**Hand-over after the visit to the contract testing laboratory**

They fill microplates by hand on two shifts. They want a benchtop pipetting robot: an eight-channel pipette, a single-channel probe and a bulk dispenser over a deck of six stations. They run and repair their instruments themselves. We expect to build 150 a year.

What they need:

- Doses of 1 to 120 microlitres on eight channels, 5 to 200 on one, and 10 microlitres to 10 ml in bulk.
- The pipette and the single channel must reach every well at all six stations.
- Labware: standard microplates, 127.76 x 85.48 mm with wells at 9 mm; tip racks up to 60 mm tall; tubes up to 100 mm. Up to 2 kg stands on the deck.
- Tips: the usual 200 microlitre kind, 51 mm long, with mouths of 5 to 5.4 mm. Used tips must come off without hands.
- The single channel has to find the liquid surface in tubes of unknown fill.
- The bulk dispenser must be primed without wetting any labware.
- The place on the bench is 800 mm wide and 700 deep, with a shelf 750 above it. All movement stays inside; bottles and leads stand beside it.
- No more than 22 kg, as two people carry it between rooms.
- Supply: a 24 V, 60 W desk adapter. Their PC gives the commands through a 25-pin serial lead.
- If the power fails, no tool may sink into the labware.
- Their own technician changes worn parts on site with hand tools.
- Liquids are water-based buffers at room temperature. Surfaces are wiped with 70% alcohol.

Our shop machines metal and plastic, folds sheet and assembles. Regular suppliers cover castings, mouldings, extrusions, forgings, printed parts, springs and wire, rubber, glass, gears, circuit boards and surface finishes.

**Design reasoning**

**Heights and forces that the labware sets**

The deck's top lies 105.5 mm above the bench. A 60 mm rack in a holder with a 3.5 floor ends at 169. I set the travel height so that fitted tips end at 175, which leaves 6. From there the tips go down 66 mm to the well floors of a plate on the deck, and the lift gets 90 mm of travel.

The largest force comes from pressing on eight tips at once. I take 150 N, or about 19 N a tip. It acts 158 mm ahead of the long X guide: 150 x 0.158 = 24 N m. This moment, more than the weight, sizes the guides.

**The deck moves, so that the arm stays short**

The two rows of stations are 102 mm apart. With a fixed deck the pipette would have to reach the far row, and the moment would grow to 150 x 0.26 = 39 N m. A bridge on two side rails would carry that, but it puts a rail or a post where people load plates.

So a carriage runs sideways on one wide rail, on a 10 mm front plate, and carries a short arm. The deck slides front to back by 160 mm on rails in two legs. That brings either row under the pipette, and brings the deck out for loading.

**The right-hand stations lie under the priming trough**

The bulk dispenser needs a trough to prime into. It hangs over the deck's right end, where it adds little width. The outermost well there is at x = 248.5, and the probe reaches 139.5. Another 109 mm of carriage travel would lengthen the 522 mm housing to about 630.

Instead, a shuttle under the deck moves it up to 115 mm left. This costs a motor and two short rails, but the housing stays small. The shuttle works at 30 mm left or further, where a tall plate at the right clears the trough by 5.

**Eight pistons, one plate**

A 3 mm piston displaces 7.07 mm², so 120 microlitres take 17 mm. One full step of a 2.54 mm lead is 0.0127 mm, or 0.09 microlitres. A 4 mm piston would give 0.16, nearly twice as coarse.

One plate drives all eight pistons. Each runs in an O-ring squeezed by 20%, under an acetal bush that keeps it central. Rigid barrels would seat unevenly in a rack that isn't flat, so each barrel floats under a spring that starts at about 10 N. The last 7 mm of the piston stroke push a sprung stripper plate, and no separate ejector motor is needed.

The tip racks stand in the middle column, directly over the folded box that carries the deck, so the pressing force doesn't bend the overhanging sheet.

**A probe that feels the liquid**

A float would not fit a narrow tube. The probe's tube and nozzle are stainless steel in an acetal block, insulated from the column. With conductive tips, a small board on the block senses the change in capacitance at the surface.

The 250 microlitre glass syringe hangs at the housing's right end, as its motor would otherwise load the small column drive. Its step is 250 / 30 x 0.0127 = 0.11 microlitres. A slotted hook at the arm's front pulls off the tip as the probe rises.

**Bulk filling without a permanent nozzle bar**

The pump has a 16 mm bore and a 30 mm stroke: 6 ml. Two check valves let it repeat strokes for larger doses.

Eight fixed needles beside the pipette, 44 mm from its barrels and as low, would run into the rack as tips are picked up. The manifold is therefore parked over the trough. A fork on the arm picks it up on two pins, and two pairs of magnets hold it. It fills one plate, which stands on four tall posts.

**What the main drives have to give**

- X: 0.55 N m on a 7.64 mm pulley radius gives 72 N; I count on 45. About 4.6 kg at 2 m/s² needs 9 N plus friction.
- Deck: 0.42 N m gives 55 N; I count on 35. The deck and 2 kg of labware, 5.1 kg, need 10 N.
- Probe column: 0.06 N m on 5.09 mm gives 12 N; I count on 8. One kilogram needs 2 N.
- Lift: 0.2 N m on a 2 mm lead gives 628 N before friction; I count on 150 at slow feed.

The lift has no brake. Its lead angle of 6.8 degrees holds the arm from a friction of 0.12 on, and the motor's detent has to help below that. The probe's 8 mm lead doesn't lock, so its 0.2 kg slide hangs on friction and the detent.

**Making 150 a year**

At this number no mould pays back. Structural pieces are 6061 milled from plate, mostly from two sides, so their inner corners have cutter radii. Covers and deck are folded 5052. Both are anodised against alcohol and splashes. Barrels, pistons and needles are 316 stainless steel. Holders are milled acetal, while the corner posts, with deep screw wells, are sintered PA12. The manifold is PPSU and the trough polypropylene.

Rails, belts, steppers, screws, the syringe, valves and seals are bought catalogue types, which the customer can also order; the rails' lengths and the lead screws' ends are to our drawing.

**Lines that follow the tools**

Four flat cables with latching plugs link the main board to those on the carriage, the pipette, the column and the probe. One rolls on the housing's top and three arch freely, with no cable chain. A wire mast lifts the probe's 2 mm tube clear of them, and a second mast carries the bulk hose and folds back for transport. The power jack, switch and serial socket share the housing's left end.

**Building it and opening it again**

The front plate, legs and base come first, then the deck's carrier and shuttle. The barrels, their seals and the pipette body are built into the arm on the bench; the pistons and their motor follow once the arm is on. The covers, and then the trough and manifold, come last.

To change piston seals, the technician takes off the head's cover, unplugs its cable, removes the stripper and undoes two screws from below. The pipette body then lifts off with its pistons and motor, and seals, bushes and springs lie open. Belt idlers sit in slots, or on a slider, for retensioning.

**Check against the brief**

- Volumes: the strokes cover all three ranges. Accuracy is to be tested, above all in bulk, where a full step is 201 x 0.0127 = 2.6 microlitres against a dose of 10. Water falls from a 1.2 mm needle only in drops of about 20, so smaller doses must be touched off in the well or shot out faster; this must be settled before release.
- Reach: met. The probe has 6 mm to spare at the furthest well, and the deck 15 - 12.5 = 2.5 with its front row under the pipette.
- Labware: plates (in pockets of 128.3 x 86) and 60 mm racks (169 high, under tips at 175) met in the two middle holders. The left rear station has the posts, and the other three only pins: they still need holders. Tubes of 100 mm are missed: only the front row takes them, and only the probe serves them. In a holder with a 3.5 floor they end at 105.5 + 3.5 + 100 = 209; fitted tips on the pipette, which travel at 175, can't pass over them, and in the rear row they would hit the carriage. To clear them by the same 6, the tips must travel at 215. Before release the X guide must therefore be set about 40 higher, with its carriage and arm, and the barrels and the lift's travel each made about 40 longer, unless the laboratory says that the front row, with the single channel alone, is enough for their tall tubes. The manifold's cradles must then go about 40 higher too, as the fork's ears, at 165 + 40 = 205 at their lowest, no longer get under its bar at 190; its needles must be about 40 longer, to stay as low as the barrels. The probe must reach about 40 lower: while the longer barrels clear the tubes, its tip would stop at 148, and the tubes' floors are at 109.
- 2 kg on the deck: the drives have the force; the deck's sag with all of it at one end is to be tested.
- Tips: the nozzles taper from 4.5 to 5.5, so mouths of 5 to 5.4 fit; at 5 the tips end 2 lower, and clear the racks by about 4.
- Tip removal: the piston drive's 100 N leaves about 12 N a tip after the stripper's springs. To be tested.
- Surface finding: open, as the usual tips are plain polypropylene, which doesn't conduct. The laboratory must be asked to take conductive ones for the single channel, or the syringe's line needs a pressure sensor. To be tested with the customer's tips.
- Priming: met, over the trough, whose well of 118 x 29 mm takes the 63 mm row of needles.
- Bench: the machine fits, at 689 wide with the deck fully left and 500 deep with it fully forward, without the guard and hoses, and with the bulk hose's mast up. That leaves 111 by 200 for the guard, to be checked once it is drawn. The probe's tube loops to about 640 high with the arm up; if the X guide is set 40 higher for tall tubes, and the lift travels 40 further, the loop rises to about 720 and must be checked against the shelf at 750.
- Mass: to be weighed; without the guard I estimate 18 to 19 kg, which leaves 3. Three sides of 3 mm polycarbonate, 1.7 m long in all and 0.55 high, already weigh 1.7 x 0.55 x 3.6 = 3.4 kg, so the guard must come off and be carried by itself.
- Supply: 24 V at 2.5 A is 60 W. Several axes moving together are to be tested.
- Serial lead: met, by a 25-way D-sub socket wired to the main board's RS-232 port.
- Power failure: to be tested, with greased screws; an axis that sinks needs a brake.
- Repair on site: to be tested with their technician.
- Two shifts: the life of seals, belts and flat cables isn't shown, and must be worked out from the laboratory's daily number of plates.
- Buffers and alcohol: the wetted materials suit both; the brazed and glued joints are to be tested.

At top speed the lift motor makes 6000 steps a second, where little torque is left: whether it still raises the arm must be worked out from the motor's torque curve, or the speed cut.

Weak spots that I accept: the posts pass 1.5 mm under the X pulley, and the probe block 1 mm over the hook. There are no encoders; a second switch on X only checks for lost steps.

One I don't accept: the rocker switch cuts all drives, but there is no stop button, and no guard around the moving arm, where the lift's 150 N, and more with a well greased screw, can crush a hand. Before release it needs a clear guard around the travel of arm and deck, whose door switch cuts the drives, and a stop button on the outside of the guard's front; as either acts on the lift and the probe like a power failure, that test comes first. The model that follows doesn't have these changes yet: it still has the low X guide, with the shorter barrels and lift travel, and lacks the three missing holders, the guard, its door switch and the stop button.

design.py (build123d, millimetres) builds the pieces and their assembly, and ends with product, the parts list, where each made piece names the folder of its shop programs. Its other words: bodies: what moves as one, the first standing still; joins: how the copies of a body hold; joints: a tree, each at 0 in the pose drawn; holds_by: the pair that keeps a setting, or hand, or load; stops: copies that meet at the end of a range; couples: gears, screws, belts and cables; followers: pushed along until they touch; springs: their two ends; cables: drawn only; order: each copy with the way it comes from, and how far; show: about six seconds of the product at work; slings: cloth or cord fast to two bodies; yearly: how many are made in a year; spec: the ratings, loads, sizes and flows of such a product; drives: what moves each axis; tools: tool points with their payload; unit: two parts of one bought reducer or screw. Part 1 of 5:

FILE: design.py
"""Benchtop pipetting robot: an eight-channel pipette, a single-channel probe and a bulk dispenser over a six-station deck."""

import math
from collections import defaultdict
from types import SimpleNamespace as Size

from build123d import *


# A piece's x, y and z are its limits on the robot: x from the middle of the long rail, y from the front plate's front face, z from the bench.
# A piece has its own origin at the lower corner of these limits; round pieces, and those that are placed several ways, have it on an axis.
RIGHT, BACK, UP = Vector(1, 0, 0), Vector(0, 1, 0), Vector(0, 0, 1)
LEFT, FRONT, DOWN = -RIGHT, -BACK, -UP
SHEET = 1.5  # thickness and inside bend radius of all covers
FOLD = 2 * SHEET
SEAM = 0.25
PCB = 1.6
LEAD_IN = 0.3
PIN_GRIP = 0.02  # seats of m6 dowels are reamed this much under, and the holes that slip over them this much over

X_TRAVEL, DECK_TRAVEL, SHUTTLE_TRAVEL, LIFT_TRAVEL, PISTON_TRAVEL = (-297, 123), (-145, 15), (-115, 2), (0, 90), (-26, 1)
COLUMN_TRAVEL, PROBE_TRAVEL, PUMP_TRAVEL, STRIP_TRAVEL = (-113, 1), (-114, 3), (-15, 15), (-7, 0)
# The arm is raised before anything travels: tips of 51 mm then end 175 over the bench, 6 over a rack of 60 mm and 7 over a plate on the posts.
# They reach the well floors of a plate on the deck at a lift of 22; the arm's underside, at 173, then still clears that rack and that plate.
# Tubes of 100 mm stand in the front row, and are served by the probe; the manifold fills the plate on the posts
CLEAR_OF_DECK = {"lift": 88}

# Standard faces
PLATE = Size(l=128.3, w=86, pitch=9, channels=8)  # pocket and well pitch of an ANSI/SLAS microplate
NOZZLE = Size(top=5.5, end=4.5, l=11, bore=2.2)  # taper for 200 microlitre tips with mouths of 5 to 5.4
PITCH = {2: 0.4, 2.5: 0.45, 3: 0.5, 4: 0.7, 5: 0.8, 6: 1, 8: 1.25}  # ISO metric coarse
CLEARANCE = {2: 2.4, 2.5: 2.9, 3: 3.4, 4: 4.5, 5: 5.5}  # ISO 273 medium
COUNTERBORE = {2.5: 5.2, 3: 6.2, 4: 8}
HEADS = {"Cap screw": ("ISO4762", {2.5: (4.5, 2.5), 3: (5.5, 3), 4: (7, 4), 5: (8.5, 5)}),
         "Pan screw": ("ISO7045", {2: (4, 1.6), 3: (5.6, 2.4), 4: (8, 3.1)}),
         "Button screw": ("ISO7380", {3: (5.7, 1.65), 5: (9.5, 2.75)}),
         "Countersunk screw": ("ISO10642", {3: (6.72, 1.86), 4: (8.96, 2.48)})}
WASHERS = {3: (3.2, 7, 0.5), 4: (4.3, 9, 0.8), 5: (5.3, 10, 1)}  # ISO 7089
WAVE_WASHER = (4.3, 9, 0.5)  # DIN 137 M4, pressed flat
CLINCH = {3: (4.2, 6.3, 1.5), 4: (5.4, 7.9, 2)}  # shank, body, height
CLINCH_SHANK = 0.9
NEMA23 = Size(name="stepper motor NEMA 23, 41 long, 0.55 N m, 1.5 A", grams=470, w=56.4, l=41, holes=47.14, thread=4, pilot=38.1, boss=1.6, shaft=6.35, reach=24, flange=5)
NEMA17 = Size(name="stepper motor NEMA 17, 40 long, 0.42 N m, 1.2 A", grams=280, w=42, l=40, holes=31, thread=3, pilot=22, boss=2, shaft=5, reach=24, flange=0)
NEMA11 = Size(name="stepper motor NEMA 11, 32 long, 0.06 N m, 0.67 A", grams=110, w=28, l=32, holes=23, thread=2.5, pilot=22, boss=2, shaft=5, reach=20, flange=0)
# The lift's lead angle of 6.8 degrees locks from a friction of 0.12 on; at 0.08 the arm's 34 N leave 3 mN m, a third of the motor's detent
NEMA17_SCREW = Size(name="stepper linear actuator NEMA 17, 25 long, non-captive lead screw 6.35 x 2, 0.2 N m, 1 A", grams=170, w=42, l=25, holes=31, thread=3, pilot=22, boss=2, shaft=6.35, flange=0)
NEMA14_SCREW = Size(name="stepper linear actuator NEMA 14, non-captive lead screw 6.35 x 2.54, 0.18 N m, 0.57 A", grams=160, w=35, l=34, holes=26, thread=3, pilot=22, boss=2, shaft=6.35, flange=0)
NEMA14_LEAD = Size(name="stepper motor NEMA 14, 0.18 N m, 0.8 A, with lead screw 8 x 8 and nut", grams=170, w=35, l=34, holes=26, thread=3, pilot=22, boss=2, shaft=8, flange=0, lead=8)
MOTOR_THREAD, SHAFT_FLAT, PILOT_PLAY, GRUB, STUD = {2.5: 3.5, 3: 4.5}, 0.5, 0.2, 4, Size(d=4, l=6)
# Profile rails: grams a millimetre and of the block; width, height, hole pitch, screw and the floor under its head; block width, top, underside, length, holes along and across, and their depth
MGW12H = Size(name="MGW12H", grams=(1.49, 103), w=24, h=8, pitch=40, screw=4, floor=3.5, block=40, top=14, under=3.4, l=60, holes=(28, 28), thread=3.6)
MGN12H = Size(name="MGN12H", grams=(0.65, 54), w=12, h=8, pitch=25, screw=3, floor=3.5, block=27, top=13, under=3, l=45, holes=(20, 20), thread=3.5)
MGW9C = Size(name="MGW9C", grams=(0.91, 40), w=18, h=6, pitch=30, screw=3, floor=1.5, block=30, top=12, under=2.9, l=39, holes=(12, 21), thread=3)
MGN9C = Size(name="MGN9C", grams=(0.38, 16), w=9, h=6.5, pitch=20, screw=3, floor=3, block=20, top=10, under=2, l=29, holes=(10, 15), thread=3)
# Each rail lies in a groove, against one wall; the second rail of a pair has room on both sides, and is screwed down where its slide has led it
GROOVE = Size(deep=1, master=(0, 0.1), follower=(0.5, 0.5), run_out=2.5, r=2.2, last_screws=3)
BELT = Size(w=6, t=0.6, pitch=2, squeeze=0.1, gap=(1.2, 0.8))  # GT2: the back, and the width and depth of the gap for a tooth
WHEEL24 = Size(teeth=24, r=7.4, flange=21, hub=16, hub_l=7, axle=5, sleeve=(-10.5, 5))
WHEEL16 = Size(teeth=16, r=4.9, flange=14, hub=13, hub_l=5, axle=3, sleeve=(-5, 4.5))
WHEEL = Size(w=9, rim=1)
SENSOR = Size(l=25.4, w=6.4, base=2.5, h=10, towers=13.4, slot=5, holes=19)  # slotted optical switch
FLAG_D = 3
BUFFER = Size(d={4: 8, 5: 10}, l=6)
RING = Size(d=14, bore=8.6, lift=2, probe=2, shuttle=4)
BUMPER = Size(d=6, h=3)
RIBBON = Size(t=0.3, narrow=19, wide=25, plugged=4)  # flat flex cables of 18 and 24 ways at 1 mm
SOCKET = Size(ends=2.5, t=4.6, h=6.5, wall=0.8, lug=(4, 0.5, 1.2))
PLUG = Size(l=6, play=0.1, latch=(5, 0.7), lead=16)  # crimped on a flat cable, whose first millimetres are stiffened
PLUG_H, PLUG_PITCH = 10, 2.5  # JST XH, mated
MAGNET = Size(d=6, h=3, glue=0.1, sunk=0.1)

# Housing
FRONT_PLATE = Size(x=(-271, 251), y=(0, 10), z=(8, 213), belt_window=((183, 197), (44, 70)), cable_hole=(-158, 60, 8), pulley_hole=23, tension=4,
                   spare_holes=[(-259, 208), (-230, 123.5), (-249, 108), (-228, 92)])
DECK_BUSH = Size(x=20, z=25, d=12, bore=7)  # for the shuttle's leads
HOOD = Size(x=FRONT_PLATE.x, y=(1.5, 118), z=(8, 245), ribbon_slot=(9, 32), sensor_hole=4, grommet_hole=10)
REAR_PANEL = Size(x=(-252, 238), y=(HOOD.y[1], HOOD.y[1] + SHEET), z=(22, 236), r=4, lap=14, vent=(5, 40), vent_x=range(-200, 101, 20), vent_z=(75, 195))  # opens on the board, motors and pumps
BASE = Size(x=(HOOD.x[0] + SHEET, HOOD.x[1]), y=(FRONT_PLATE.y[1], HOOD.y[1] - SHEET), z=(8, 18))
LEFT_END = Size(x=(HOOD.x[0], -255), y=BASE.y, z=(8, 243), front_flange=(22, 135), rear_flange=(22, 236), step=212)
RIGHT_END = Size(x=(245, HOOD.x[1]), y=BASE.y, z=(BASE.z[1], 243), step=(206, 212), finger_slot=15, pump_gap=2, valve_hole=7, valve_bore=4)
JACK = Size(y=57, z=111, d=8, l=8, collar=(10, 2), tail=(6.5, 5), nut=(13, 4))
CORD_PLUG = ((9, 23), (6.5, 35))
SWITCH = Size(y=32, z=113, bezel=(15, 33, 2), body=(11, 29, 15), rocker=(9, 22, 4), barb=0.5)
DSUB = Size(y=45, z=46, flange=(12.5, 53, 1), shell=(8.4, 39, 6), body=(10, 40, 8), holes=47, play=0.6)  # D-sub 25
REAR_FOOT, FRONT_FOOT = Size(d=22, h=8), Size(d=18, h=14)
REAR_FEET = [(x, y) for x in (-250, 230) for y in (18, 104)]
RIBBON_CLAMP = Size(x=(-18, 14), y=(15, 63), z=(HOOD.z[1], HOOD.z[1] + 3), r=2, groove=(-5, 14), squeeze=0.05)
MAIN_BOARD = Size(x=(-200, 90), y=(16, 112), z=(48, 48 + PCB), r=3, socket=(-1, 32),
                  plugs={"supply": (-188, 58), "serial": (-188, 38), "X motor": (-172, 105), "Y motor": (-143, 105), "syringe motor": (-114, 105), "pump motor": (-85, 105), "shuttle motor": (60, 105),
                         "X home": (-170, 23), "Y home": (-150, 42), "X check": (-50, 23), "pump home": (24, 52), "syringe home": (24, 38), "shuttle home": (62, 38), "valve": (40, 23)})
CLIP = Size(w=12, base=1.5, h=6, t=1.2)
CLIPS = [(17, 108, HOOD.z[1]), (209, 107, HOOD.z[1])]

# X drive
X_RAIL = Size(kind=MGW12H, span=(-240, 240), holes=range(-220, 221, 40), z=205, block=87)
X_BELT = Size(wheel=WHEEL24, pulley=-236, idler=233, y=-10.5, z=169)
X_SENSORS = Size(x=(-246, -38), z=229)

# Legs, measured outward from the middle between them
LEGS = Size(mid=17, y=(-287, 0), top=92, foot=(153, -277))
LEG_PLATE = Size(out=(183, 191), y=LEGS.y, z=(20, 89), tension=4, pins=(25, 83), spare_holes=[(-273, 39), (-256, 39)])
LEG_SOLE = Size(out=(141, 191), y=LEGS.y, z=(14, LEG_PLATE.z[0] + GROOVE.deep), r=3, screw=150)
LEG_END = Size(out=(146, 183), y=(-287, -267), z=(LEG_SOLE.z[1], LEG_PLATE.z[1]), panel=(3, 7, 1), r=3)
LEG_GUARD = Size(out=(145, 148), y=(-267, -1), z=(43, 70), posts=[(-256, 50), (-20, 57)])
LEG_COVER = Size(out=(144.5, 192.5), y=(-288.5, -2), z=(78, LEGS.top), inner_edge=80, front_edge=83)
LEG_BAR = Size(out=(192.5, 198.5), y=(-287, -15), z=(78, 90), knob=-279, screws=(-245, -30))
LEG_WASHER = Size(d=18, t=5)

# Y drive and deck
Y_RAIL = Size(kind=MGN12H, out=158, span=(-258, -48), holes=range(-253, -52, 25), block=-88, stops=169.5)
Y_BELT = Size(wheel=WHEEL24, pulley=36, idler=-235, x=189.5, z=57, clamp=-66)
Y_BRACKET = Size(x=(170, 176), y=(10, 60), z=(34, 80), r=3)
CARRIER = Size(x=(-155, 189), y=(-148, -53), z=(33, 41), r=4, flag=-58, ends=-120, tongue=(-122, 122), window=((-90, 100), (-120, -84)), clips=[(100, -64), (-60, -64)])
BELT_CAP = Size(l=12, across=(-8.4, 3), t=3.8, heel=-3.6, screws=(3.25, -5.8))
DECK = Size(x=(-245, 267), y=(-233, -22), z=(102.5, 127), t=3, r=4, tab=Size(x=-247, y=(-157, -104), z=70), drains=[(-72, -127), (199, -127)], drain=6)
DECK_TOP = DECK.z[0] + DECK.t
STATIONS = Size(x=(-72, 63.5, 199), y=(-177, -75), pins=50, pin=(4, 6))
DECK_BOX = Size(x=(-20, 147), y=(-223, -28), z=(58, DECK.z[0]), t=2, flange=18)
RACK_CLIP = Size(x=(-245, -143), y=(-101, -32), z=(DECK_TOP, 122), wall=-86, ear=(5, 16), strip=8, screws=[(-235, -42), (-159, -42)])
THUMB_SCREW = Size(d=14, h=5, thread=3, l=6, ribs=16)
TIP_HOLDER = Size(l=133.5, w=91, h=18.5, floor=3.5, r=1.7, holes=(27, 19), hole=9, groove=(3, 0.5), notch=(3, 3), long_notches=(-45, -15, 15, 45), end_notches=(-28, 0, 28))
PLATE_HOLDER = Size(l=124, w=92, h=20.5, floor=7, wall=2.5, r=4, groove=(4, 1.5), notch=(3, 3), long_notches=(-30, 0, 30), end_notches=(), hole=(0, -8, 9))
POST = Size(hole=(53, 32), pitch=15.5, d=12, web=7, h=41, plate=(17, 4), tail=7.5, nest=15.8, wall=2, fence=3.5, lead_in=1, foot=4)  # the four fences make a nest of 128.3 x 86.3

# Shuttle. It slides the deck to the left, from under the trough, until all three tools reach every well of the right stations. It homes to the left, away from the trough,
# before Y moves, and works from there up to where the right stations are just clear of it; further to the right the deck is only stowed
CLEAR_OF_TROUGH = {"shuttle": -30}
SHUTTLE_SENSOR = Size(x=-106, y=-102, seat=(10, 29), deep=2, r=3.2)
SHUTTLE_RAIL = Size(kind=MGN9C, y=(-66, -138), span=(-116, 110), holes=range(-103, 98, 20), block=92, second=16)
SHUTTLE_SCREW = Size(y=-35, z=39, l=145)
SADDLE = Size(x=(2, 125), y=(-150, -54), z=(50, DECK_BOX.z[0]), r=3, tail=((82, 98), -21), window=((14, 98), (-122, -82)), box=(12, 115), flag=8)
SHUTTLE_BRACKET = Size(x=(114, 122), y=(CARRIER.y[1], -17), z=(21, 57), tail=(-85, 49), relief=(2.5, 4), r=1.7, screws=(-60, -78))
NUT_PLATE = Size(x=(SADDLE.tail[0][1], 108), y=(-49, SADDLE.tail[1]), z=(30, 57), r=2, screws=9)

# Carriage
CARRIAGE = Size(x=(58.5, 115.5), y=(-22, -13), z=(177, 326), hem=181, r=3.2, notch=(6, (302, 310)), groove=(3.6, 0))
LIFT_RAIL = Size(kind=MGW12H, x=89, span=(175, 325), holes=range(190, 311, 40), block=205)
LIFT_SCREW = Size(x=LIFT_RAIL.x, y=-62, top=346)  # forward, so that the arm's ear passes behind the motor
LIFT_PLATE = Size(x=(59, 115), y=(-87, -12.5), z=(CARRIAGE.z[1], 330), r=3, sensor=62.5)
BRACKET = Size(x=(62, 112), y=(CARRIAGE.y[1], 46), z=(X_SENSORS.z - SHEET / 2, 282.5), flag=(37, 57), flag_tip=5.5, flag_root=246, wing=(28, 28), r=3)
CARRIAGE_BOARD = Size(x=(6, 112), y=(-12, 48), z=(289, 289 + PCB), step=(60, 11), notch=(96, 16), r=2, posts=[(68, 7), (106, 6), (36, 40), (62, 40)],
                      x_socket=(80, 32), head_socket=(72, -2), column_socket=(20, 17),
                      plugs={"lift motor": (97, -4), "lift home": (81, 9), "column motor": (95, 9), "column home": (58, 17)})
CARRIAGE_COVER = Size(x=(57, 117), y=(-96.5, 51), z=(264, 332), wing=(3, 24), wing_top=31, step=(47, 2), notch=(86, -13), hem=290, left_hem=287, ribbon_gap=301, ear=(-45, -10), hole=9,
                      arm_gap=((76, 101), 295))

# Lift arm with the eight barrels
ARM = Size(x=(42, 109), y=(-229, -35), z=(151, 202), spine=(78, 99), flange=-48, shoulder=195, ledge=159, curb=168, trough=(-217.5, -58), trough_r=6.5, lip=12.5, root=4.2, r=3.2, motor_gap=1,
           ear=Size(x=69, y=-40, z=223.5, r=8), rebate=(83.5, -101, 155))
CHANNELS = Size(x=91, y=-164.5, posts=42.5, rods=56.5)
CHANNEL_Y = [CHANNELS.y + PLATE.pitch * (k - 3.5) for k in range(PLATE.channels)]
# Each barrel rests on its head, and rises against its spring, from 10 N on, as it seats a tip. The spring also holds down the bush that centres the piston in its seal
BARREL = Size(z=(130, 200), d=NOZZLE.top, head=(7.4, 8), bore=(3.4, 44), seal=(5.4, 4), float=0.2, chamfer=0.3)  # the bored gland squeezes a ring of 3 x 1.5 by 20%
GUIDE_BUSH = Size(bore=3.04, spigot=(5.36, 2), flange=(7.2, 1), nose=(4.8, 2), chamfer=0.2)
BARREL_SPRING = Size(z=(BARREL.z[1] + GUIDE_BUSH.flange[1], 217), outer=6.8, wire=0.8, coils=7, free=20.5)
PISTON = Size(z=(192, 256), d=3, clip=253, groove=(2.3, 0.65), chamfer=0.4, pocket=6.5)  # 7.07 mm2: 120 microlitres in 17 mm
STRIPPER = Size(x=(84, 98), y=(-227, -102), z=(BARREL.z[0] + NOZZLE.l, ARM.rebate[2]), rib=74, r=4, hole=5.9)  # its rib stays within the plate that is served
STRIPPER_ROD = Size(z=(STRIPPER.z[1], 227), d=5, clip=220, groove=(4, 0.75), chamfer=0.4, play=0.15)
STRIPPER_SPRING = Size(z=(ARM.z[1], STRIPPER_ROD.clip), outer=7, wire=0.5, coils=10, free=30)
PIPETTE_BODY = Size(x=(83, 99), y=(-213, -116), z=(ARM.z[1], 266), post=12, top=220, pins=(96, 37.5), lug=Size(x=73.5, w=13, h=7), stop=261, flag=(95.5, 263))
PISTON_RAIL = Size(kind=MGN9C, span=(203, 266), holes=(216, 236, 256), block=244.5)
PISTON_SCREW = Size(x=77.5, top=328)
ANCHOR = Size(x=(59, 104), y=(-70, -23), z=(ARM.z[1], 209), tail=(67.5, -48.5), r=2.5)
HOOK = Size(x=(8, 99), y=(-235, ARM.y[0]), z=(ARM.z[0], ARM.ledge), jaw=(26, -222), notch=6.2, r=2)  # level with the ledge: the probe block, at its lowest, passes over it
FORK = Size(x=(99, 140), y=(-231, -78), z=(156, 174), spine=120, tail=(-93, 171), ears=(48.5, 63), ear_h=9, pin=135, r=3.2)
LOWER_JAW = Size(x=(100, 120), y=(-231, -116), z=(FORK.z[1], 184))
JAW_STRIP = Size(x=(107, 118), y=(-204, -126), z=(LOWER_JAW.z[1], 186), r=1)

# Piston head
PISTON_BAR = Size(x=(68, 118), y=(-230, -100), z=(230, 256), slab=246, wall=73, corner=5, block_window=(82.5, 12.5), post_window=(101.5, 6.6), r=2, screw_hole=7.5, sensor=-110)
UPPER_JAW = Size(x=(99.5, 119), y=(-231, -100), z=(230, PISTON_BAR.slab))
HEAD_PLATE = Size(x=(50.5, 116.5), y=(-194, -135), z=(PISTON_BAR.z[1], 266), tongue=((85, 99), 6, 3.5), ear=(62, -107), r=3)
# The board lies low, between the motor and the rear post of the pipette body, so that the flat cable has room to bend when the arm is up
HEAD_BOARD = Size(x=(52, 115), y=(-193, -105.5), z=(274, 274 + PCB), finger=(86, -115), post_gap=(75, -129.5), motor_gap=(101.5, -140.5), r=1.5,
                  posts=[(56, -112), (56, -135), (111, -164), (111, -140)], socket=(CARRIAGE_BOARD.head_socket[0], -110), plugs={"piston motor": (66, -128), "piston home": (108, -152)})
HEAD_COVER = Size(x=(49, 118), y=(-196, -103), z=(240, 314), hem=260, right_hem=257, skirt=(-175, -122), slot=((59, 85), -114), hole=9, lamp_hole=7.4)
LAMP = Size(x=106, y=-185, d=7, top=319)

# Single-channel column
COLUMN_RAIL = Size(kind=MGW9C, x=61, span=(-217, -59), holes=range(-192, -71, 30), block=-81.5)
COLUMN_BELT = Size(wheel=WHEEL16, pulley=-77, idler=-218, x=68, z=186, clamp=-91, motor=83)
TENSIONER = Size(x=(73, 87), y=(-235, -186), z=(181, 191), tab=-231, r=1.5, screws=(-204, -192), slot=3, jack=82.5)
PROBE_AXIS = Size(x=16.5, y=-115)
PROBE_SCREW = Size(y=-62, journal=5.005)  # k5 journal for the top bearing
MOUNT = Size(x=(-8, 41), y=(-80, -42), z=(160, 200), wall=6, shelf=8, foot=Size(x=(44, 75), y=(-100, -62), z=(171, 177)), r=3, flag=(56, 174.5), sink=2.5)
COLUMN = Size(x=MOUNT.x, y=(-90, MOUNT.y[0]), z=(155, 335), stem=(4, 29), r=5)
PROBE_RAIL = Size(kind=MGN12H, span=(155, 330), holes=[167.5 + 25 * k for k in range(7)], block=304.5)
TOP_PLATE = Size(x=(0, 33), y=(-97, -39), z=(334, 341), r=2, groove_play=0.1, sensor=-43.5, shoulder=9)
BEARING = Size(bore=5, d=11, seat=10.99, w=5, split=(6.9, 7.1))
COLUMN_BOARD = Size(x=(-6, 39), y=(-94, -27), z=(371, 371 + PCB), r=2, posts=[(x, y) for x in (8, 25) for y in (-82, -57)], probe_socket=-48, carriage_socket=-28,
                    plugs={"probe motor": (3, -37), "probe home": (29, -37)})
COLUMN_COVER = Size(x=(-9, 41.5), y=(-98, -23), z=(322, 389.1), hem=348, rear_hem=381, step=(-46, 338), tab=(-54, -34), tab_holes=[(-49, 329), (-39, 329)], slot=(26, 9),
                    notch=(14, 354), clip=(18, -33))
PROBE_BLOCK = Size(x=(0, 33), y=(-134, -102), z=(274, 336), pocket=((3, 30), (283, 317), 5), rebate=(326, 5), r=3, recess=(-122, 295, 10, 1), key_play=0.02)
PROBE_BOARD = Size(w=32, h=56, r=1.5, holes=[(x, y) for x in (-12.5, 12.5) for y in (3.5, 48.5)], socket=52.5, wire=(-14.3, 53))
NUT_ARM = Size(x=(-3, 31), y=(-133, -48.5), z=(319, 329), leg=2, bridge=-72, r=3, flag=324.5)  # its leg is keyed into the probe block
NUT = Size(d=12, l=10, flange=(26, 12, 3), holes=19, screw_hole=10, sink=3)  # the heads of its two screws lie in one slot across its bore
STRAP = Size(x=(-21, 33), y=(-123, -107), z=(PROBE_BLOCK.z[1], PROBE_BLOCK.z[1] + SHEET), r=3, screw=28.5, terminal=-17)
UNION = Size(af=11, h=17, thread=8, l=18, relief=(6.3, 2.5), socket=12, braze=0.05, bore=1.6, chamfer=0.8)  # the tube is brazed into its stud
TUBE_D = 2  # the probe's line and the syringe's supply
HOSE_NUT = Size(thread=6, l=6, neck=4, af=9, h=6, sleeve=(4, 28), ferrule=4.6)  # presses its ferrule on the flat floor of the union's port
PROBE_TUBE = Size(z=(197, STRAP.z[1] - UNION.l + UNION.socket), d=4, wall=0.75, play=0.1)
PROBE_NOZZLE = Size(z=(185, 203), d=NOZZLE.top, socket=6, glue=0.05, chamfer=0.3, grooves=(13, 16), groove=(5, 1))

# Pumps
PUMP_AXIS = Size(y=76, z=209)
PUMP_BODY = Size(x=(205, 295), y=(57, 95), z=(190, 228), window=((266, 291), 14, 11), r=3, slot=3.4, play=0.2, screw_hole=8)
PUMP_CYLINDER = Size(x=(253, PUMP_BODY.x[1]), d=22, bore=16, seal=(19.4, 1.15), chamfer=0.5)  # 201 mm2: 6 ml a stroke
PUMP_PISTON = Size(x=(222, PUMP_BODY.x[1] - PUMP_TRAVEL[1]), d=15.8, groove=(12.8, 2.7), seal=274, pin=226, pin_depth=4.5, glue=0.05, stud=8, chamfer=0.5)
PUMP_HEAD = Size(x=(PUMP_BODY.x[1], 307), y=PUMP_BODY.y, z=PUMP_BODY.z, r=2, ports=5, screws=14)
CHECK_VALVE = Size(thread=5, l=10, af=8, h=10, barb=(4.5, 10), bore=2.5)
HANGER = Size(x=(172, 243), y=(45, 107), z=(PUMP_BODY.z[1], 236), r=8, mounts=[(233, 54), (233, 98), (182, 76)])
GROMMET = Size(d=16, top=4, bore=6, sleeve=4.2)
PUMP_PLATE = Size(w=48, span=(-30, 19), t=6, r=3, sensor=-24, screws=19.5, sink=3)
PUMP_PLATE_X = 198
# The syringe's PTFE nose seals on the flat floor of the valve's port, and its collar stays clear of the valve
SYRINGE = Size(x=260, y=25, z=(122, 179.5), d=7, cap=(10, 8), bore=3.3, rod=3.2, button=(8, 6), tip=164, thread=(6, 5), nose=HOSE_NUT.ferrule)
VALVE = Size(x=(RIGHT_END.x[1], 268), y=(15, 35), z=(180, 200), coil=(19, 16), port=6)
VALVE_NUT = Size(thread=HOSE_NUT.thread, l=4.5, neck=2, af=7, h=6, ferrule=HOSE_NUT.ferrule)
SYRINGE_RAIL = Size(kind=MGN9C, y=45, span=(72, 132), holes=(82, 102, 122), block=102, plate=132.5)
SYRINGE_SLIDE = Size(x=(216, 236), y=(20, 57), z=(92, 114), finger=Size(x=266, w=10, h=8), flag=111)
PUMP_SCREW_L = 80

# Manifold and priming trough
MANIFOLD = Size(x=(249, 263), y=(-215, -121), z=(172, 190), gallery=(4.2, 177), plug=(5, 10), inlet=-141)
MANIFOLD_Y = sum(MANIFOLD.y) / 2
NEEDLE = Size(z=(154, 175), d=1.2, wall=0.2, glue=0.05)  # when carried they end 1 below the barrels
# The bar floats on the cradles' pins, and is centred by the fork's; two pairs of magnets hold it there with about 14 N
MANIFOLD_BAR = Size(x=MANIFOLD.x, y=(-242, -94), z=(MANIFOLD.z[1], 198), lift_pins=59, park_pins=69, magnets=52.5, screws=32, lift_hole=3.2, park_hole=4.2, lead_in=0.8)
CRADLE = Size(x=(249, 294), w=9, head=(11, 18), z=(184, MANIFOLD.z[1]), lip=2, r=3, screws=5)
SIDE_PLATE = Size(x=(286, 294), y=(-246, -2), z=(136, CRADLE.z[0]), dip=((-226, -110), 166), r=5, spare_holes=(-76, -68))
SPACER = Size(x=(276, SIDE_PLATE.x[0]), y=(-70, -5), z=(130, 178))
GUSSET = Size(x=(228, SPACER.x[1]), y=(-6, 0), z=(100, 154), nose=136, heel=(251, 130), r=3)
TROUGH = Size(x=(238, SIDE_PLATE.x[0]), y=(-230, -88), z=(132, 154), well=((243, 272), (-218, -100), 16), r=5, plug=(251, 141))
BARB = Size(thread=5, l=4, af=8, h=3, barb=(4.5, 9), bore=2.5)
HOSE = Size(d=6, nut=8.6)  # 6 x 4; a nut clamps it on each barb

# Wire masts: straight lengths, turns about the wire and bends, from the free end of the foot
WIRE = Size(d=1.6, r=3.2)
TUBE_MAST = Size(screws=[(-32, 108), (-8, 108)], foot=-2,
                 steps=[("feed", 34), ("bend", 180), ("feed", 38), ("turn", -84), ("bend", 94), ("feed", 222), ("turn", 180), ("bend", 170), ("feed", 4)])
TIE = Size(w=2.5, t=1, inside=2.2, tube=2.2, head=4, along=(0.12, 0.96))  # round the mast and the probe's tube
# The hose mast is stowed, leaning back. For work it is swung up about its eye against the front stop, where a wave washer holds it, and the hose is pressed into its hook
# 480 from the manifold: over the deck the hose then stays 20 or more above the labware, and the mast bows by 80 at most.
# Each stop gives its distance along the stem, and the side that it lies on
MAST_EYE = Size(y=-92, z=160.5, tail=6, wrap=190)
HOSE_MAST = Size(lean=36, swing=(0, 63), stops=((22, -1), (10, 1)),
                 steps=[("feed", MAST_EYE.tail), ("bend", MAST_EYE.wrap), ("feed", 326), ("turn", 180), ("bend", 180), ("feed", 4), ("turn", 180), ("bend", 180), ("feed", 8)])

# Arches of the flat cables between their sockets, as (y, z). Over all travels the head's cable (190 free) bends to R26 at the least, the column's (240) to R24,
# the probe's (240) to R19, and the X cable (287) rolls at R20 or more; the column's stays 6 or more ahead of the tube mast
HEAD_ARCH = [(-5, 331), (-16, 350), (-34, 363), (-55, 367), (-77, 362), (-94, 348), (-104, 328)]
COLUMN_ARCH = [(26, 331), (46, 344), (68, 355), (85, 371), (87, 394), (70, 410), (47, 408), (26, 396), (7, 382)]
PROBE_ARCH = [(-56, 417), (-80, 437), (-115, 446), (-147, 438), (-165, 417), (-163, 392), (-143, 365)]
X_LOOP = Size(centre=161, dive=4)


# Features

AXES = {"x": (Plane.YZ, RIGHT), "y": (Plane.XZ, BACK), "z": (Plane.XY, UP)}
ON_END = (Align.CENTER, Align.CENTER, Align.MIN)


def middle(span):
    return (span[0] + span[1]) / 2


def length(span):
    return span[1] - span[0]


def about(centre, width):
    return centre - width / 2, centre + width / 2


def square(along, across=None):
    """The four holes of a rectangular pattern about its middle."""
    return [(u * along / 2, v * (across or along) / 2) for u in (-1, 1) for v in (-1, 1)]


def place(size):
    """Where a piece's origin lies on the robot."""
    return Pos(size.x[0], size.y[0], size.z[0])


def aimed(point, way, x=None):
    return Plane(point, x_dir=x, z_dir=way).location


def datum(at):
    """Lets the features that follow take their sizes from the robot's datum."""
    return Locations((at if isinstance(at, Location) else place(at)).inverse())


def here():
    with Locations((0, 0, 0)) as spot:
        return spot.locations[0]


def extruded(sketch, axis, span, mode):
    plane, way = AXES[axis]
    at = here()
    extrude(at * Pos(way * min(span)) * plane.location * sketch, abs(length(span)), dir=Plane(at).from_local_coords(way) - at.position, mode=mode)


def profile(axis, span, corners, mode=Mode.ADD):
    """An outline extruded along an axis. A corner gives the other two coordinates, and a radius if it is round."""
    with BuildSketch() as outline:
        with BuildLine():
            Polyline(*[corner[:2] for corner in corners], close=True)
        make_face()
        for u, v, r in (corner for corner in corners if len(corner) == 3 and corner[2]):
            fillet(outline.vertices().sort_by_distance((u, v, 0))[0], r)
    extruded(outline.sketch, axis, span, mode)


def block(x, y, z, r=0, axis="z", mode=Mode.ADD):
    """A block between limits, its edges along the axis rounded."""
    span, u, v = {"x": (x, y, z), "y": (y, x, z), "z": (z, x, y)}[axis]
    profile(axis, span, [(u[0], v[0], r), (u[1], v[0], r), (u[1], v[1], r), (u[0], v[1], r)], mode)


def pocket(x, y, z, r=0, axis="z"):
    block(x, y, z, r, axis, Mode.SUBTRACT)


def slots(axis, span, centres, width, travel, angle=0, mode=Mode.SUBTRACT):
    with BuildSketch() as outline:
        with Locations(*centres):
            SlotCenterToCenter(travel, width, rotation=angle)
    extruded(outline.sketch, axis, span, mode)


def holes(points, way, d, depth, lead_in=0):
    with Locations(*[aimed(point, way) for point in points]):
        Cylinder(d / 2, depth, align=ON_END, mode=Mode.SUBTRACT)
        if lead_in:
            Cone(d / 2 + lead_in, d / 2, lead_in, align=ON_END, mode=Mode.SUBTRACT)


def thread_depth(d, engaged):
    return math.ceil(2 * (engaged + 1.5 * PITCH[d])) / 2


def threads(points, way, d, engaged):
    """Blind tapped holes for screws that go in so far, with the tap drill's run-on."""
    holes(points, way, d, thread_depth(d, engaged))
    holes(points, way, d - PITCH[d], thread_depth(d, engaged) + 2.5 * PITCH[d])


def tap(*patterns, through=0):
    """Tapped holes for patterns of screws: blind, or through a wall of that thickness."""
    for screws in patterns:
        mouths = [seat + screws.way * screws.grip for seat in screws.seats]
        if through:
            holes(mouths, screws.way, screws.d, through)
        else:
            threads(mouths, screws.way, screws.d, screws.length - screws.grip)


def clear(*patterns, sink=0, d=0):
    """Clearance holes for patterns of screws, countersunk for countersunk heads, or counterbored so deep."""
    for screws in patterns:
        holes(screws.seats, screws.way, d or CLEARANCE[screws.d], screws.grip)
        if sink:
            holes(screws.seats, -screws.way, COUNTERBORE[screws.d], sink)
        if screws.kind == "Countersunk screw":
            head, high = HEADS[screws.kind][1][screws.d]
            with Locations(*[aimed(seat, screws.way) for seat in screws.seats]):
                Cone(head / 2, screws.d / 2, high, align=ON_END, mode=Mode.SUBTRACT)


def clinch_holes(*patterns, t=SHEET):
    for screws in patterns:
        holes([seat + screws.way * screws.grip for seat in screws.seats], -screws.way, CLINCH[screws.d][0], t)


def turned(outline):
    """Revolves an outline of (radius, height) about the piece's z axis."""
    with BuildSketch(Plane.XZ) as section:
        with BuildLine():
            Polyline(*outline, close=True)
        make_face()
    revolve(section.sketch, Axis.Z)


def round_step(d, z, mode=Mode.ADD):
    with Locations((0, 0, min(z))):
        Cylinder(d / 2, abs(length(z)), align=ON_END, mode=mode)


def hexagon(af, z, mode=Mode.ADD):
    with BuildSketch() as outline:
        RegularPolygon(af / 2, 6, major_radius=False)
    extruded(outline.sketch, "z", z, mode)


def folded(axis, span, line, t=SHEET, r=SHEET):
    """Sheet with square bends: one face follows the line, and the metal lies to its left."""
    points = [Vector(*point) for point in line]
    ways = [(b - a).normalized() for a, b in zip(points, points[1:])]
    lefts = [UP.cross(way) * t for way in ways]
    near, far = [line[0]], [tuple(points[0] + lefts[0])[:2]]
    for k, point in enumerate(points[1:-1]):
        to_left = ways[k].cross(ways[k + 1]).Z > 0
        near.append((*tuple(point)[:2], r + t if to_left else r))
        far.append((*tuple(point + lefts[k] + lefts[k + 1])[:2], r if to_left else r + t))
    profile(axis, span, [*near, line[-1], tuple(points[-1] + lefts[-1])[:2], *far[::-1]])


def bend(axis, span, centre, quadrant, t=SHEET, r=SHEET):
    """A square bend about a centre line, in the quadrant of those two signs."""
    with BuildSketch() as ring:
        with Locations(centre):
            Circle(r + t)
            Circle(r, mode=Mode.SUBTRACT)
            Rectangle(r + t, r + t, align=tuple(Align.MIN if sign > 0 else Align.MAX for sign in quadrant), mode=Mode.INTERSECT)
    extruded(ring.sketch, axis, span, Mode.ADD)


def skirt(axis, face, outward, top, fold, hem):
    """A cover's wall, bent down from its top over the span of the fold. The hem is its lower edge, from end to end."""
    along, root = "y" if axis == "x" else "x", top - FOLD
    bend(along, fold, (face - outward * FOLD, root), (outward, 1))
    start = [(fold[0], root)] + [(fold[0], root - SHEET), (hem[0][0], root - SHEET)] * (hem[0][0] != fold[0])
    end = [(hem[-1][0], root - SHEET), (fold[1], root - SHEET)] * (hem[-1][0] != fold[1]) + [(fold[1], root)]
    profile(axis, (face, face - outward * SHEET), start + hem + end)


def inset(span, by):
    return span[0] + by, span[1] - by


def level(span, z):
    return [(span[0], z), (span[1], z)]


# Standard parts, listed by name with their places, and the body that each rides on

PLACES, CATALOGUE, RIDES = defaultdict(list), {}, defaultdict(list)
A2 = {"material": "stainless steel 304", "finish": "stainless steel"}


def standard(name, bought, model, places, body="frame", **words):
    """Lists copies of a standard part, and gives their names."""
    CATALOGUE[name] = (model, {"bought": bought, **words})
    names = [f"{name}-{len(PLACES[name]) + k + 1}" for k in range(len(places))]
    PLACES[name] += places
    RIDES[body] += names
    return names


def copies(name):
    part = CATALOGUE[name][0]()
    return [at * part for at in PLACES[name]]


def screw(kind, d, long):
    across, high = HEADS[kind][1][d]
    r, tip, head = d / 2, 0.12 * d, across / 2
    crown = {"Cap screw": [(r, 0), (head, 0), (head, 0.9 * high), (0.91 * head, high), (0, high)],
             "Pan screw": [(r, 0), (head, 0), (head, 0.45 * high), (0.85 * head, 0.8 * high), (0.57 * head, high), (0, high)],
             "Button screw": [(r, 0), (head, 0), (head, 0.15 * high), (0.8 * head, 0.6 * high), (0.45 * head, high), (0, high)],
             "Countersunk screw": [(r, -high), (head, 0), (0, 0)]}[kind]
    top = crown[-1][1]
    with BuildPart() as part:
        turned([(0, -long), (r - tip, -long), (r, tip - long), *crown])
        if kind == "Pan screw":
            for x, y in ((d, d / 4), (d / 4, d)):
                pocket(about(0, x), about(0, y), (top - high / 2, top))
        else:
            hexagon(d * (0.8 if kind == "Cap screw" else 0.63), (top - 0.55 * high, top), Mode.SUBTRACT)
    return part.part


def ring(bore, d, z):
    with BuildPart() as part:
        round_step(d, z)
        round_step(bore, z, Mode.SUBTRACT)
    return part.part


def disc(d, high):
    with BuildPart() as part:
        round_step(d, (0, high))
    return part.part


def nut(d, af, high):
    with BuildPart() as part:
        hexagon(af, (0, high))
        round_step(d, (0, high), Mode.SUBTRACT)
    return part.part


def clinch_nut(d):
    shank, body, high = CLINCH[d]
    with BuildPart() as part:
        turned([(d / 2, -CLINCH_SHANK), (shank / 2, -CLINCH_SHANK), (shank / 2, 0), (body / 2, 0), (body / 2, high), (d / 2, high)])
    return part.part


def pin(d, long):
    end = d / 10
    with BuildPart() as part:
        turned([(0, 0), (d / 2 - end, 0), (d / 2, end), (d / 2, long - end), (d / 2 - end, long), (0, long)])
    return part.part


def pillar(d, long, stud):
    with BuildPart() as part:
        hexagon({3: 5.5, 4: 7}[d], (0, long))
        round_step(d, (-stud, 0))
        round_step(d, (long - min(long - 1, 3 * d), long), Mode.SUBTRACT)
    return part.part


def set_screw(d, long):
    with BuildPart() as part:
        turned([(0, -long), (0.38 * d, -long), (d / 2, 0.12 * d - long), (d / 2, 0), (0, 0)])
        hexagon(d / 2, (-0.39 * long, 0), Mode.SUBTRACT)
    return part.part


def e_clip(groove, d, t):
    with BuildPart() as part:
        add(ring(groove, d, (0, t)))
        pocket((0, d), about(0, 0.85 * groove), (0, t))
    return part.part


def o_ring(bore, cord):
    with BuildPart() as part:
        Torus((bore + cord) / 2, cord / 2)
    return part.part


def thread(male, d, start, end, pitch=None):
    return {"male": male, "d": d, "pitch": pitch or PITCH[d], "from": list(start), "to": list(end)}


def washers(d, points, way, body="frame"):
    bore, across, t = WASHERS[d]
    return standard(f"Washer M{d}", f"ISO7089 M{d}", lambda: ring(bore, across, (0, t)), [aimed(p, way) for p in points], body, **A2)


def screws(kind, d, long, way, seats, grip, body="frame", washer=False, clinch=False, locked=False):
    """A pattern of screws: the points they bear on, the way they point, and how much they clamp before their thread starts."""
    seats, lift = [Vector(seat) for seat in seats], WASHERS[d][2] if washer else 0
    name = f"{kind} M{d}x{long}" + ", thread lock" * (locked or grip == SHEET and body != "frame")
    return Size(kind=kind, d=d, length=long - lift, way=way, seats=seats, grip=grip,
                washers=washers(d, seats, -way, body) if washer else [],
                names=standard(name, f"{HEADS[kind][0]} M{d}x{long}", lambda: screw(kind, d, long), [aimed(seat - way * lift, -way) for seat in seats], body, **A2),
                nuts=standard(f"Clinch nut M{d}", f"CLINCH M{d}", lambda: clinch_nut(d), [aimed(seat + way * grip, way) for seat in seats], body) if clinch else [])


def pillars(d, long, way, seats, grip=0, body="frame", stud=6):
    """Hexagon spacers with a stud at one end and a tapped hole at the other."""
    seats = [Vector(seat) for seat in seats]
    ends = [thread(True, d, (0, 0, 0), (0, 0, -stud)), thread(False, d, (0, 0, long), (0, 0, long - min(long - 1, 3 * d)))]
    names = standard(f"Pillar M{d}x{long}", f"hexagon spacer M{d} x {long}, male and female", lambda: pillar(d, long, stud), [aimed(seat, -way) for seat in seats], body,
                     material="brass C360", finish="nickel", threads=ends)
    return Size(kind="Pillar", d=d, length=stud, way=way, seats=seats, grip=grip, washers=[], names=names, nuts=[])


def dowels(d, long, way, mouths, depth, body="frame"):
    """Pins that stand so deep in their holes."""
    mouths = [Vector(mouth) for mouth in mouths]
    names = standard(f"Dowel {d}x{long}", f"ISO2338 {d}x{long}", lambda: pin(d, long), [aimed(mouth + way * depth, -way) for mouth in mouths], body)
    return Size(d=d, length=depth, proud=long - depth, way=way, seats=mouths, washers=[], names=names)


def magnets(way, mouths, body="frame"):
    """Disc magnets, a little under the face that they are glued into."""
    s, mouths = MAGNET, [Vector(mouth) for mouth in mouths]
    names = standard("Magnet", f"MAGNET {s.d}x{s.h}", lambda: disc(s.d, s.h), [aimed(mouth + way * s.sunk, way) for mouth in mouths], body)
    return Size(length=s.h + s.sunk, way=way, seats=mouths, washers=[], names=names)


def ream(*patterns, run_on=1):
    for pins in patterns:
        holes(pins.seats, pins.way, pins.d - PIN_GRIP, pins.length + run_on, LEAD_IN)


def slip(*patterns, run_on=1):
    """Holes in the piece that dowels locate."""
    for pins in patterns:
        holes(pins.seats, -pins.way, pins.d + PIN_GRIP, pins.proud + run_on, LEAD_IN)


def magnet_seats(discs):
    holes(discs.seats, discs.way, MAGNET.d + MAGNET.glue, discs.length)


def spots(at, pattern, z=0):
    """Points of a pattern, given in the xy plane of a place."""
    return [(at * Pos(u, v, z)).position for u, v in pattern]


def normal(at):
    return Plane(at).z_dir


# Places of the guides, drives and switches

def leg_x(side, out):
    return LEGS.mid + side * out


def leg(size, side):
    """A leg piece's limits on the left (-1) or the right (1)."""
    return Size(x=tuple(sorted(leg_x(side, out) for out in size.out)), y=size.y, z=size.z)


def guide(rail, seat, along, up):
    """A rail and its one or two blocks; seat gives the point of the rail's seat at a distance along it."""
    blocks = [aimed(seat(getattr(rail, word)), up, along) for word in ("block", "second") if hasattr(rail, word)]
    return Size(size=rail, kind=rail.kind, up=up, seat=seat, rail=aimed(seat(rail.span[0]), up, along), block=blocks[0], blocks=blocks)


def rail_groove(way, room=GROOVE.master):
    """The seat of a rail, with so much room at its two sides."""
    with Locations(way.rail):
        pocket((-GROOVE.run_out, length(way.size.span) + GROOVE.run_out), (-way.kind.w / 2 - room[0], way.kind.w / 2 + room[1]), (0, GROOVE.deep), GROOVE.r)


def rail_screws(way, long, body="frame", every=1):
    seats = [Vector(way.seat(at)) + way.up * way.kind.floor for at in list(way.size.holes)[::every]]
    return screws("Cap screw", way.kind.screw, long, -way.up, seats, way.kind.floor, body)


def block_screws(way, long, grip, body, kind="Cap screw", washer=False, which=slice(None)):
    return screws(kind, 3, long, -way.up, [point for at in way.blocks for point in spots(at, square(*way.kind.holes)[which], way.kind.top + grip)], grip, body, washer)


def nut_screws(at, body):
    return screws("Cap screw", 3, 10, -normal(at), spots(at, [(-NUT.holes / 2, 0), (NUT.holes / 2, 0)], 7), 7, body)


def motor_screws(motor, at, kind, long, grip, body="frame"):
    return screws(kind, motor.thread, long, -normal(at), spots(at, square(motor.holes), grip), grip, body)


def sensor_screws(at, body="frame", long=8, clinch=False):
    return screws("Cap screw", 3, long, -normal(at), spots(at, [(-SENSOR.holes / 2, 0), (SENSOR.holes / 2, 0)], SENSOR.base), SENSOR.base + SHEET * clinch, body, clinch=clinch)


def cap_screws(at, long, under, body):
    u, v = BELT_CAP.screws
    return screws("Cap screw", 2.5, long, -normal(at), spots(at, [(-u, v), (u, v)], BELT_CAP.t), BELT_CAP.t + under, body)


def buffers(d, long, way, points, body="frame"):
    """End stops: a rubber sleeve under a cap screw, standing on these points."""
    stop = screws("Cap screw", d, long, way, [Vector(point) - way * BUFFER.l for point in points], BUFFER.l, body, locked=True)
    stop.washers = standard(f"Buffer M{d}", f"rubber sleeve {BUFFER.d[d]} x {d} x {BUFFER.l}", lambda: ring(d, BUFFER.d[d], (0, BUFFER.l)), [aimed(point, -way) for point in points], body,
                            material="rubber NBR", finish="black rubber")
    return stop


SIDES = (-1, 1)
PLATE_BACK, HOOD_TOP, ARM_TOP = FRONT_PLATE.y[1], HOOD.z[1], ARM.z[1]
POST_Y = [CHANNELS.y + side * CHANNELS.posts for side in SIDES]
ROD_Y = [CHANNELS.y + side * CHANNELS.rods for side in SIDES]
SYRINGE_DRIVE_X = RIGHT_END.x[0] - PUMP_PLATE.span[1]
FINGER_TOP = SYRINGE_SLIDE.z[0] + SYRINGE_SLIDE.finger.h
MANIFOLD_X = middle(MANIFOLD.x)
CRADLE_Y = [MANIFOLD_Y + side * MANIFOLD_BAR.park_pins for side in SIDES]
EAR_Y = [MANIFOLD_Y + side * MANIFOLD_BAR.lift_pins for side in SIDES]
MAGNET_Y = [MANIFOLD_Y + side * MANIFOLD_BAR.magnets for side in SIDES]
EAR_TOP = FORK.z[0] + FORK.ear_h

X_WAY = guide(X_RAIL, lambda x: (x, GROOVE.deep, X_RAIL.z), RIGHT, FRONT)
Y_WAYS = {side: guide(Y_RAIL, lambda y, side=side: (leg_x(side, Y_RAIL.out), y, LEG_PLATE.z[0]), BACK, UP) for side in SIDES}
SHUTTLE_WAYS = [guide(SHUTTLE_RAIL, lambda x, y=y: (x, y, CARRIER.z[1] - GROOVE.deep), RIGHT, UP) for y in SHUTTLE_RAIL.y]
LIFT_WAY = guide(LIFT_RAIL, lambda z: (LIFT_RAIL.x, CARRIAGE.y[0] + GROOVE.deep, z), UP, FRONT)
PISTON_WAYS = [guide(PISTON_RAIL, lambda z, y=y: (PIPETTE_BODY.x[0], y, z), UP, LEFT) for y in POST_Y]
COLUMN_WAY = guide(COLUMN_RAIL, lambda y: (COLUMN_RAIL.x, y, ARM.ledge), BACK, UP)
PROBE_WAY = guide(PROBE_RAIL, lambda z: (PROBE_AXIS.x, COLUMN.y[0] + GROOVE.deep, z), UP, FRONT)
SYRINGE_WAY = guide(SYRINGE_RAIL, lambda z: (RIGHT_END.x[0] + GROOVE.deep, SYRINGE_RAIL.y, z), UP, LEFT)

X_MOTOR = aimed((X_BELT.pulley, PLATE_BACK, X_BELT.z), FRONT, RIGHT)
X_PULLEY, X_IDLER = (aimed((x, X_BELT.y, X_BELT.z), FRONT, RIGHT) for x in (X_BELT.pulley, X_BELT.idler))
Y_MOTOR = aimed((Y_BRACKET.x[0], Y_BELT.pulley, Y_BELT.z), RIGHT, FRONT)
Y_PULLEY = aimed((Y_BELT.x, Y_BELT.pulley, Y_BELT.z), RIGHT, FRONT)
Y_IDLER = aimed((Y_BELT.x, Y_BELT.idler, Y_BELT.z), LEFT, FRONT)
COLUMN_MOTOR = aimed((COLUMN_BELT.motor, COLUMN_BELT.pulley, COLUMN_BELT.z), LEFT, FRONT)
COLUMN_PULLEY, COLUMN_IDLER = (aimed((COLUMN_BELT.x, y, COLUMN_BELT.z), LEFT, FRONT) for y in (COLUMN_BELT.pulley, COLUMN_BELT.idler))
LIFT_MOTOR = Pos(LIFT_SCREW.x, LIFT_SCREW.y, LIFT_PLATE.z[0])
PISTON_MOTOR = aimed((PISTON_SCREW.x, CHANNELS.y, HEAD_PLATE.z[1]), DOWN, RIGHT + BACK)
PROBE_MOTOR = Pos(PROBE_AXIS.x, PROBE_SCREW.y, MOUNT.z[1] - MOUNT.shelf)
PUMP_MOTOR = aimed((PUMP_PLATE_X, PUMP_AXIS.y, PUMP_AXIS.z), RIGHT, UP)
SYRINGE_MOTOR = aimed((SYRINGE_DRIVE_X, SYRINGE_RAIL.y, SYRINGE_RAIL.plate + PUMP_PLATE.t), DOWN, RIGHT)
PROBE_NUT = Pos(PROBE_AXIS.x, PROBE_SCREW.y, NUT_ARM.z[0])
SHUTTLE_MOTOR = aimed((SHUTTLE_BRACKET.x[1], SHUTTLE_SCREW.y, SHUTTLE_SCREW.z), LEFT, BACK)
SHUTTLE_NUT = aimed((NUT_PLATE.x[0], SHUTTLE_SCREW.y, SHUTTLE_SCREW.z), RIGHT, BACK)

X_CAP = aimed((X_RAIL.block, X_BELT.y, X_BELT.z + WHEEL24.r + BELT.t), DOWN, RIGHT)
Y_CAP = aimed((Y_BELT.x, Y_BELT.clamp, Y_BELT.z - WHEEL24.r - BELT.t), UP, FRONT)
COLUMN_CAP = aimed((COLUMN_BELT.x, COLUMN_BELT.clamp, COLUMN_BELT.z - WHEEL16.r - BELT.t), UP, FRONT)
Y_SEAT_H, COLUMN_SEAT_H = Y_CAP.position.Z - CARRIER.z[1], COLUMN_CAP.position.Z - MOUNT.foot.z[1]

X_HOMES = [aimed((x, PLATE_BACK, X_SENSORS.z), FRONT, UP) for x in X_SENSORS.x]
Y_HOME = aimed((leg_x(-1, LEG_PLATE.out[0]), CARRIER.flag + DECK_TRAVEL[1], middle(CARRIER.z)), RIGHT, UP)
SHUTTLE_HOME = aimed((SHUTTLE_SENSOR.x, SHUTTLE_SENSOR.y, CARRIER.z[1] - SHUTTLE_SENSOR.deep), UP, BACK)
LIFT_HOME = aimed((LIFT_PLATE.sensor, LIFT_SCREW.y, LIFT_PLATE.z[0]), DOWN, BACK)
PISTON_HOME = Pos(PIPETTE_BODY.flag[0], PISTON_BAR.sensor, PISTON_BAR.z[1])
COLUMN_HOME = aimed((MOUNT.flag[0], ARM.flange, middle(MOUNT.foot.z) + 1), FRONT, RIGHT)
PROBE_HOME = aimed((PROBE_AXIS.x, TOP_PLATE.sensor, TOP_PLATE.z[0]), DOWN, RIGHT)

PUMP_HOME, SYRINGE_HOME = (motor * Pos(PUMP_PLATE.sensor, 0, PUMP_PLATE.t) * Rot(Z=90) for motor in (PUMP_MOTOR, SYRINGE_MOTOR))

TIP_HOLDERS = [Pos(STATIONS.x[1], y, DECK_TOP) for y in STATIONS.y]
PLATE_HOLDER_AT = Pos(STATIONS.x[0], STATIONS.y[1], DECK_TOP)
POSTS = [PLATE_HOLDER_AT * Pos(u * POST.hole[0], v * POST.hole[1], PLATE_HOLDER.floor) * Rot(Z=math.degrees(math.atan2(v, u))) for u in SIDES for v in SIDES]
PROBE_BOARD_AT = aimed((PROBE_AXIS.x, PROBE_BLOCK.y[0] - PCB, PROBE_BLOCK.z[0]), BACK, LEFT)
UNION_AT = Pos(PROBE_AXIS.x, PROBE_AXIS.y, STRAP.z[1])
TUBE_MAST_AT = aimed((TUBE_MAST.foot, TUBE_MAST.screws[0][1] - WIRE.r, HOOD_TOP + WIRE.d / 2), DOWN, LEFT)
MAST_PIVOT = aimed((SIDE_PLATE.x[1], MAST_EYE.y, MAST_EYE.z), RIGHT, BACK)
HOSE_MAST_AT = MAST_PIVOT * Rot(Z=HOSE_MAST.lean + MAST_EYE.wrap) * Pos(-MAST_EYE.tail, WIRE.r, WIRE.d / 2) * Rot(X=180)
PUMP_PORTS = [aimed((PUMP_HEAD.x[1], PUMP_AXIS.y + side * PUMP_HEAD.ports, PUMP_AXIS.z), RIGHT, BACK) for side in SIDES]
INLET = aimed((MANIFOLD.x[1], MANIFOLD.inlet, MANIFOLD.gallery[1]), RIGHT)
VALVE_PORTS = [aimed((SYRINGE.x, y, z), way) for y, z, way in ((SYRINGE.y, VALVE.z[1], UP), (VALVE.y[0], middle(VALVE.z), FRONT), (SYRINGE.y, VALVE.z[0], DOWN))]  # probe, supply, syringe
VALVE_LEAD = Vector(VALVE.x[0], SYRINGE.y, VALVE.z[0] + 6)
DRAINS = [aimed((TROUGH.plug[0], y, TROUGH.plug[1]), way) for y, way in zip(TROUGH.y, (FRONT, BACK))]

# A socket's origin is on the floor of its slot, which opens along its z axis; its plug's latch is on the side of its y axis
SLOT_FLOOR = SOCKET.h - RIBBON.plugged
MAIN_SOCKET = aimed((*MAIN_BOARD.socket, MAIN_BOARD.z[1] + SLOT_FLOOR), UP, BACK)
X_SOCKET = aimed((*CARRIAGE_BOARD.x_socket, CARRIAGE_BOARD.z[1] + SOCKET.t / 2), RIGHT, BACK)
HEAD_SOCKETS = [Pos(HEAD_BOARD.socket[0], CARRIAGE_BOARD.head_socket[1], CARRIAGE_BOARD.z[1] + SLOT_FLOOR), Pos(*HEAD_BOARD.socket, HEAD_BOARD.z[1] + SLOT_FLOOR)]
COLUMN_SOCKETS = [Pos(*CARRIAGE_BOARD.column_socket, CARRIAGE_BOARD.z[1] + SLOT_FLOOR),
                  aimed((CARRIAGE_BOARD.column_socket[0], COLUMN_BOARD.carriage_socket - RIBBON.plugged, COLUMN_BOARD.z[1] + SOCKET.t / 2), BACK, LEFT)]
PROBE_SOCKETS = [Pos(PROBE_AXIS.x, COLUMN_BOARD.probe_socket, COLUMN_BOARD.z[1] + SLOT_FLOOR),
                 aimed((PROBE_AXIS.x, PROBE_BLOCK.y[0] + SOCKET.t / 2, PROBE_BLOCK.z[0] + PROBE_BOARD.socket + SLOT_FLOOR), UP, LEFT)]

# Fastenings of the housing
BASE_SCREWS = screws("Cap screw", 4, 12, BACK, [(x, 4.5, middle(BASE.z)) for x in (-215, -75, 75, 215)], 5.5)
RIGHT_END_SCREWS = screws("Cap screw", 3, 16, BACK, [(middle(RIGHT_END.x), 0, z) for z in (30, 66, 203)], 10)
RIGHT_END_BASE_SCREWS = screws("Cap screw", 3, 16, UP, [(middle(RIGHT_END.x), y, BASE.z[0]) for y in (45, 85)], 10)
EARTH_SCREW = screws("Pan screw", 4, 6, LEFT, [(RIGHT_END.x[1], 22, 232)], 0, washer=True)  # for a bench's antistatic lead
LEFT_END_SCREWS = screws("Cap screw", 3, 8, FRONT, [(-261, PLATE_BACK + SHEET, z) for z in (30, 120)], SHEET)
HOOD_LIP_SCREWS = screws("Pan screw", 3, 8, DOWN, [(x, middle(FRONT_PLATE.y), FRONT_PLATE.z[1] + SHEET) for x in (-264, -50, 241)], SHEET)
HOOD_BASE_SCREWS = screws("Pan screw", 3, 8, FRONT, [(x, HOOD.y[1], middle(BASE.z)) for x in (-200, 0, 200)], SHEET)
HOOD_RIGHT_SCREWS = screws("Pan screw", 3, 8, FRONT, [(middle(RIGHT_END.x), HOOD.y[1], z) for z in (100, 220)], SHEET)
HOOD_LEFT_SCREWS = screws("Pan screw", 3, 8, FRONT, [(-261, HOOD.y[1], z) for z in (100, 220)], 2 * SHEET, clinch=True)
REAR_PANEL_SCREWS = screws("Pan screw", 3, 8, FRONT, [(x, REAR_PANEL.y[1], z) for x in (-238, -7, 224) for z in inset(REAR_PANEL.z, REAR_PANEL.lap / 2)], 2 * SHEET, clinch=True)
RIBBON_CLAMP_SCREWS = screws("Pan screw", 4, 8, DOWN, [(-11, y, RIBBON_CLAMP.z[1]) for y in (28, 54)], 3 + SHEET, clinch=True)
TUBE_MAST_SCREWS = screws("Pan screw", 4, 8, DOWN, [(x, y, HOOD_TOP + WIRE.d) for x, y in TUBE_MAST.screws], WIRE.d + SHEET, washer=True, clinch=True)
DSUB_SCREWS = pillars(3, 5, RIGHT, [(HOOD.x[0], DSUB.y, DSUB.z + side * DSUB.holes / 2) for side in SIDES], SHEET)
MAIN_POSTS = [(x, y) for x in (-195, -70, 85) for y in (21, 107)]
MAIN_PILLARS = pillars(3, 30, DOWN, [(x, y, BASE.z[1]) for x, y in MAIN_POSTS])
MAIN_BOARD_SCREWS = screws("Pan screw", 3, 8, DOWN, [(x, y, MAIN_BOARD.z[1]) for x, y in MAIN_POSTS], PCB)

# Fastenings of the X drive
X_RAIL_SCREWS = rail_screws(X_WAY, 10)
X_STOPS = buffers(5, 14, BACK, [(X_RAIL.block + travel + side * (MGW12H.l + BUFFER.d[5]) / 2, 0, 190) for side, travel in zip(SIDES, X_TRAVEL)])
X_MOTOR_SCREWS = screws("Cap screw", 4, 12, FRONT, spots(X_MOTOR, square(NEMA23.holes), -NEMA23.flange), NEMA23.flange)
X_AXLE = screws("Button screw", 5, 35, BACK, spots(X_IDLER, [(0, 0)], WHEEL24.sleeve[1]), length(WHEEL24.sleeve) + 10)
X_HOME_SCREWS = [sensor_screws(at, clinch=True) for at in X_HOMES]
HOOD_NUTS = [REAR_PANEL_SCREWS, RIBBON_CLAMP_SCREWS, TUBE_MAST_SCREWS, *X_HOME_SCREWS]

# Fastenings of the legs and the Y drive
LEG_SCREWS, LEG_PINS, SOLE_SCREWS, HEEL_SCREWS, LEG_END_SCREWS, GUARD_PILLARS, GUARD_SCREWS, BAR_SCREWS, BAR_KNOBS, Y_RAIL_SCREWS, Y_BLOCK_SCREWS = ({} for _ in range(11))
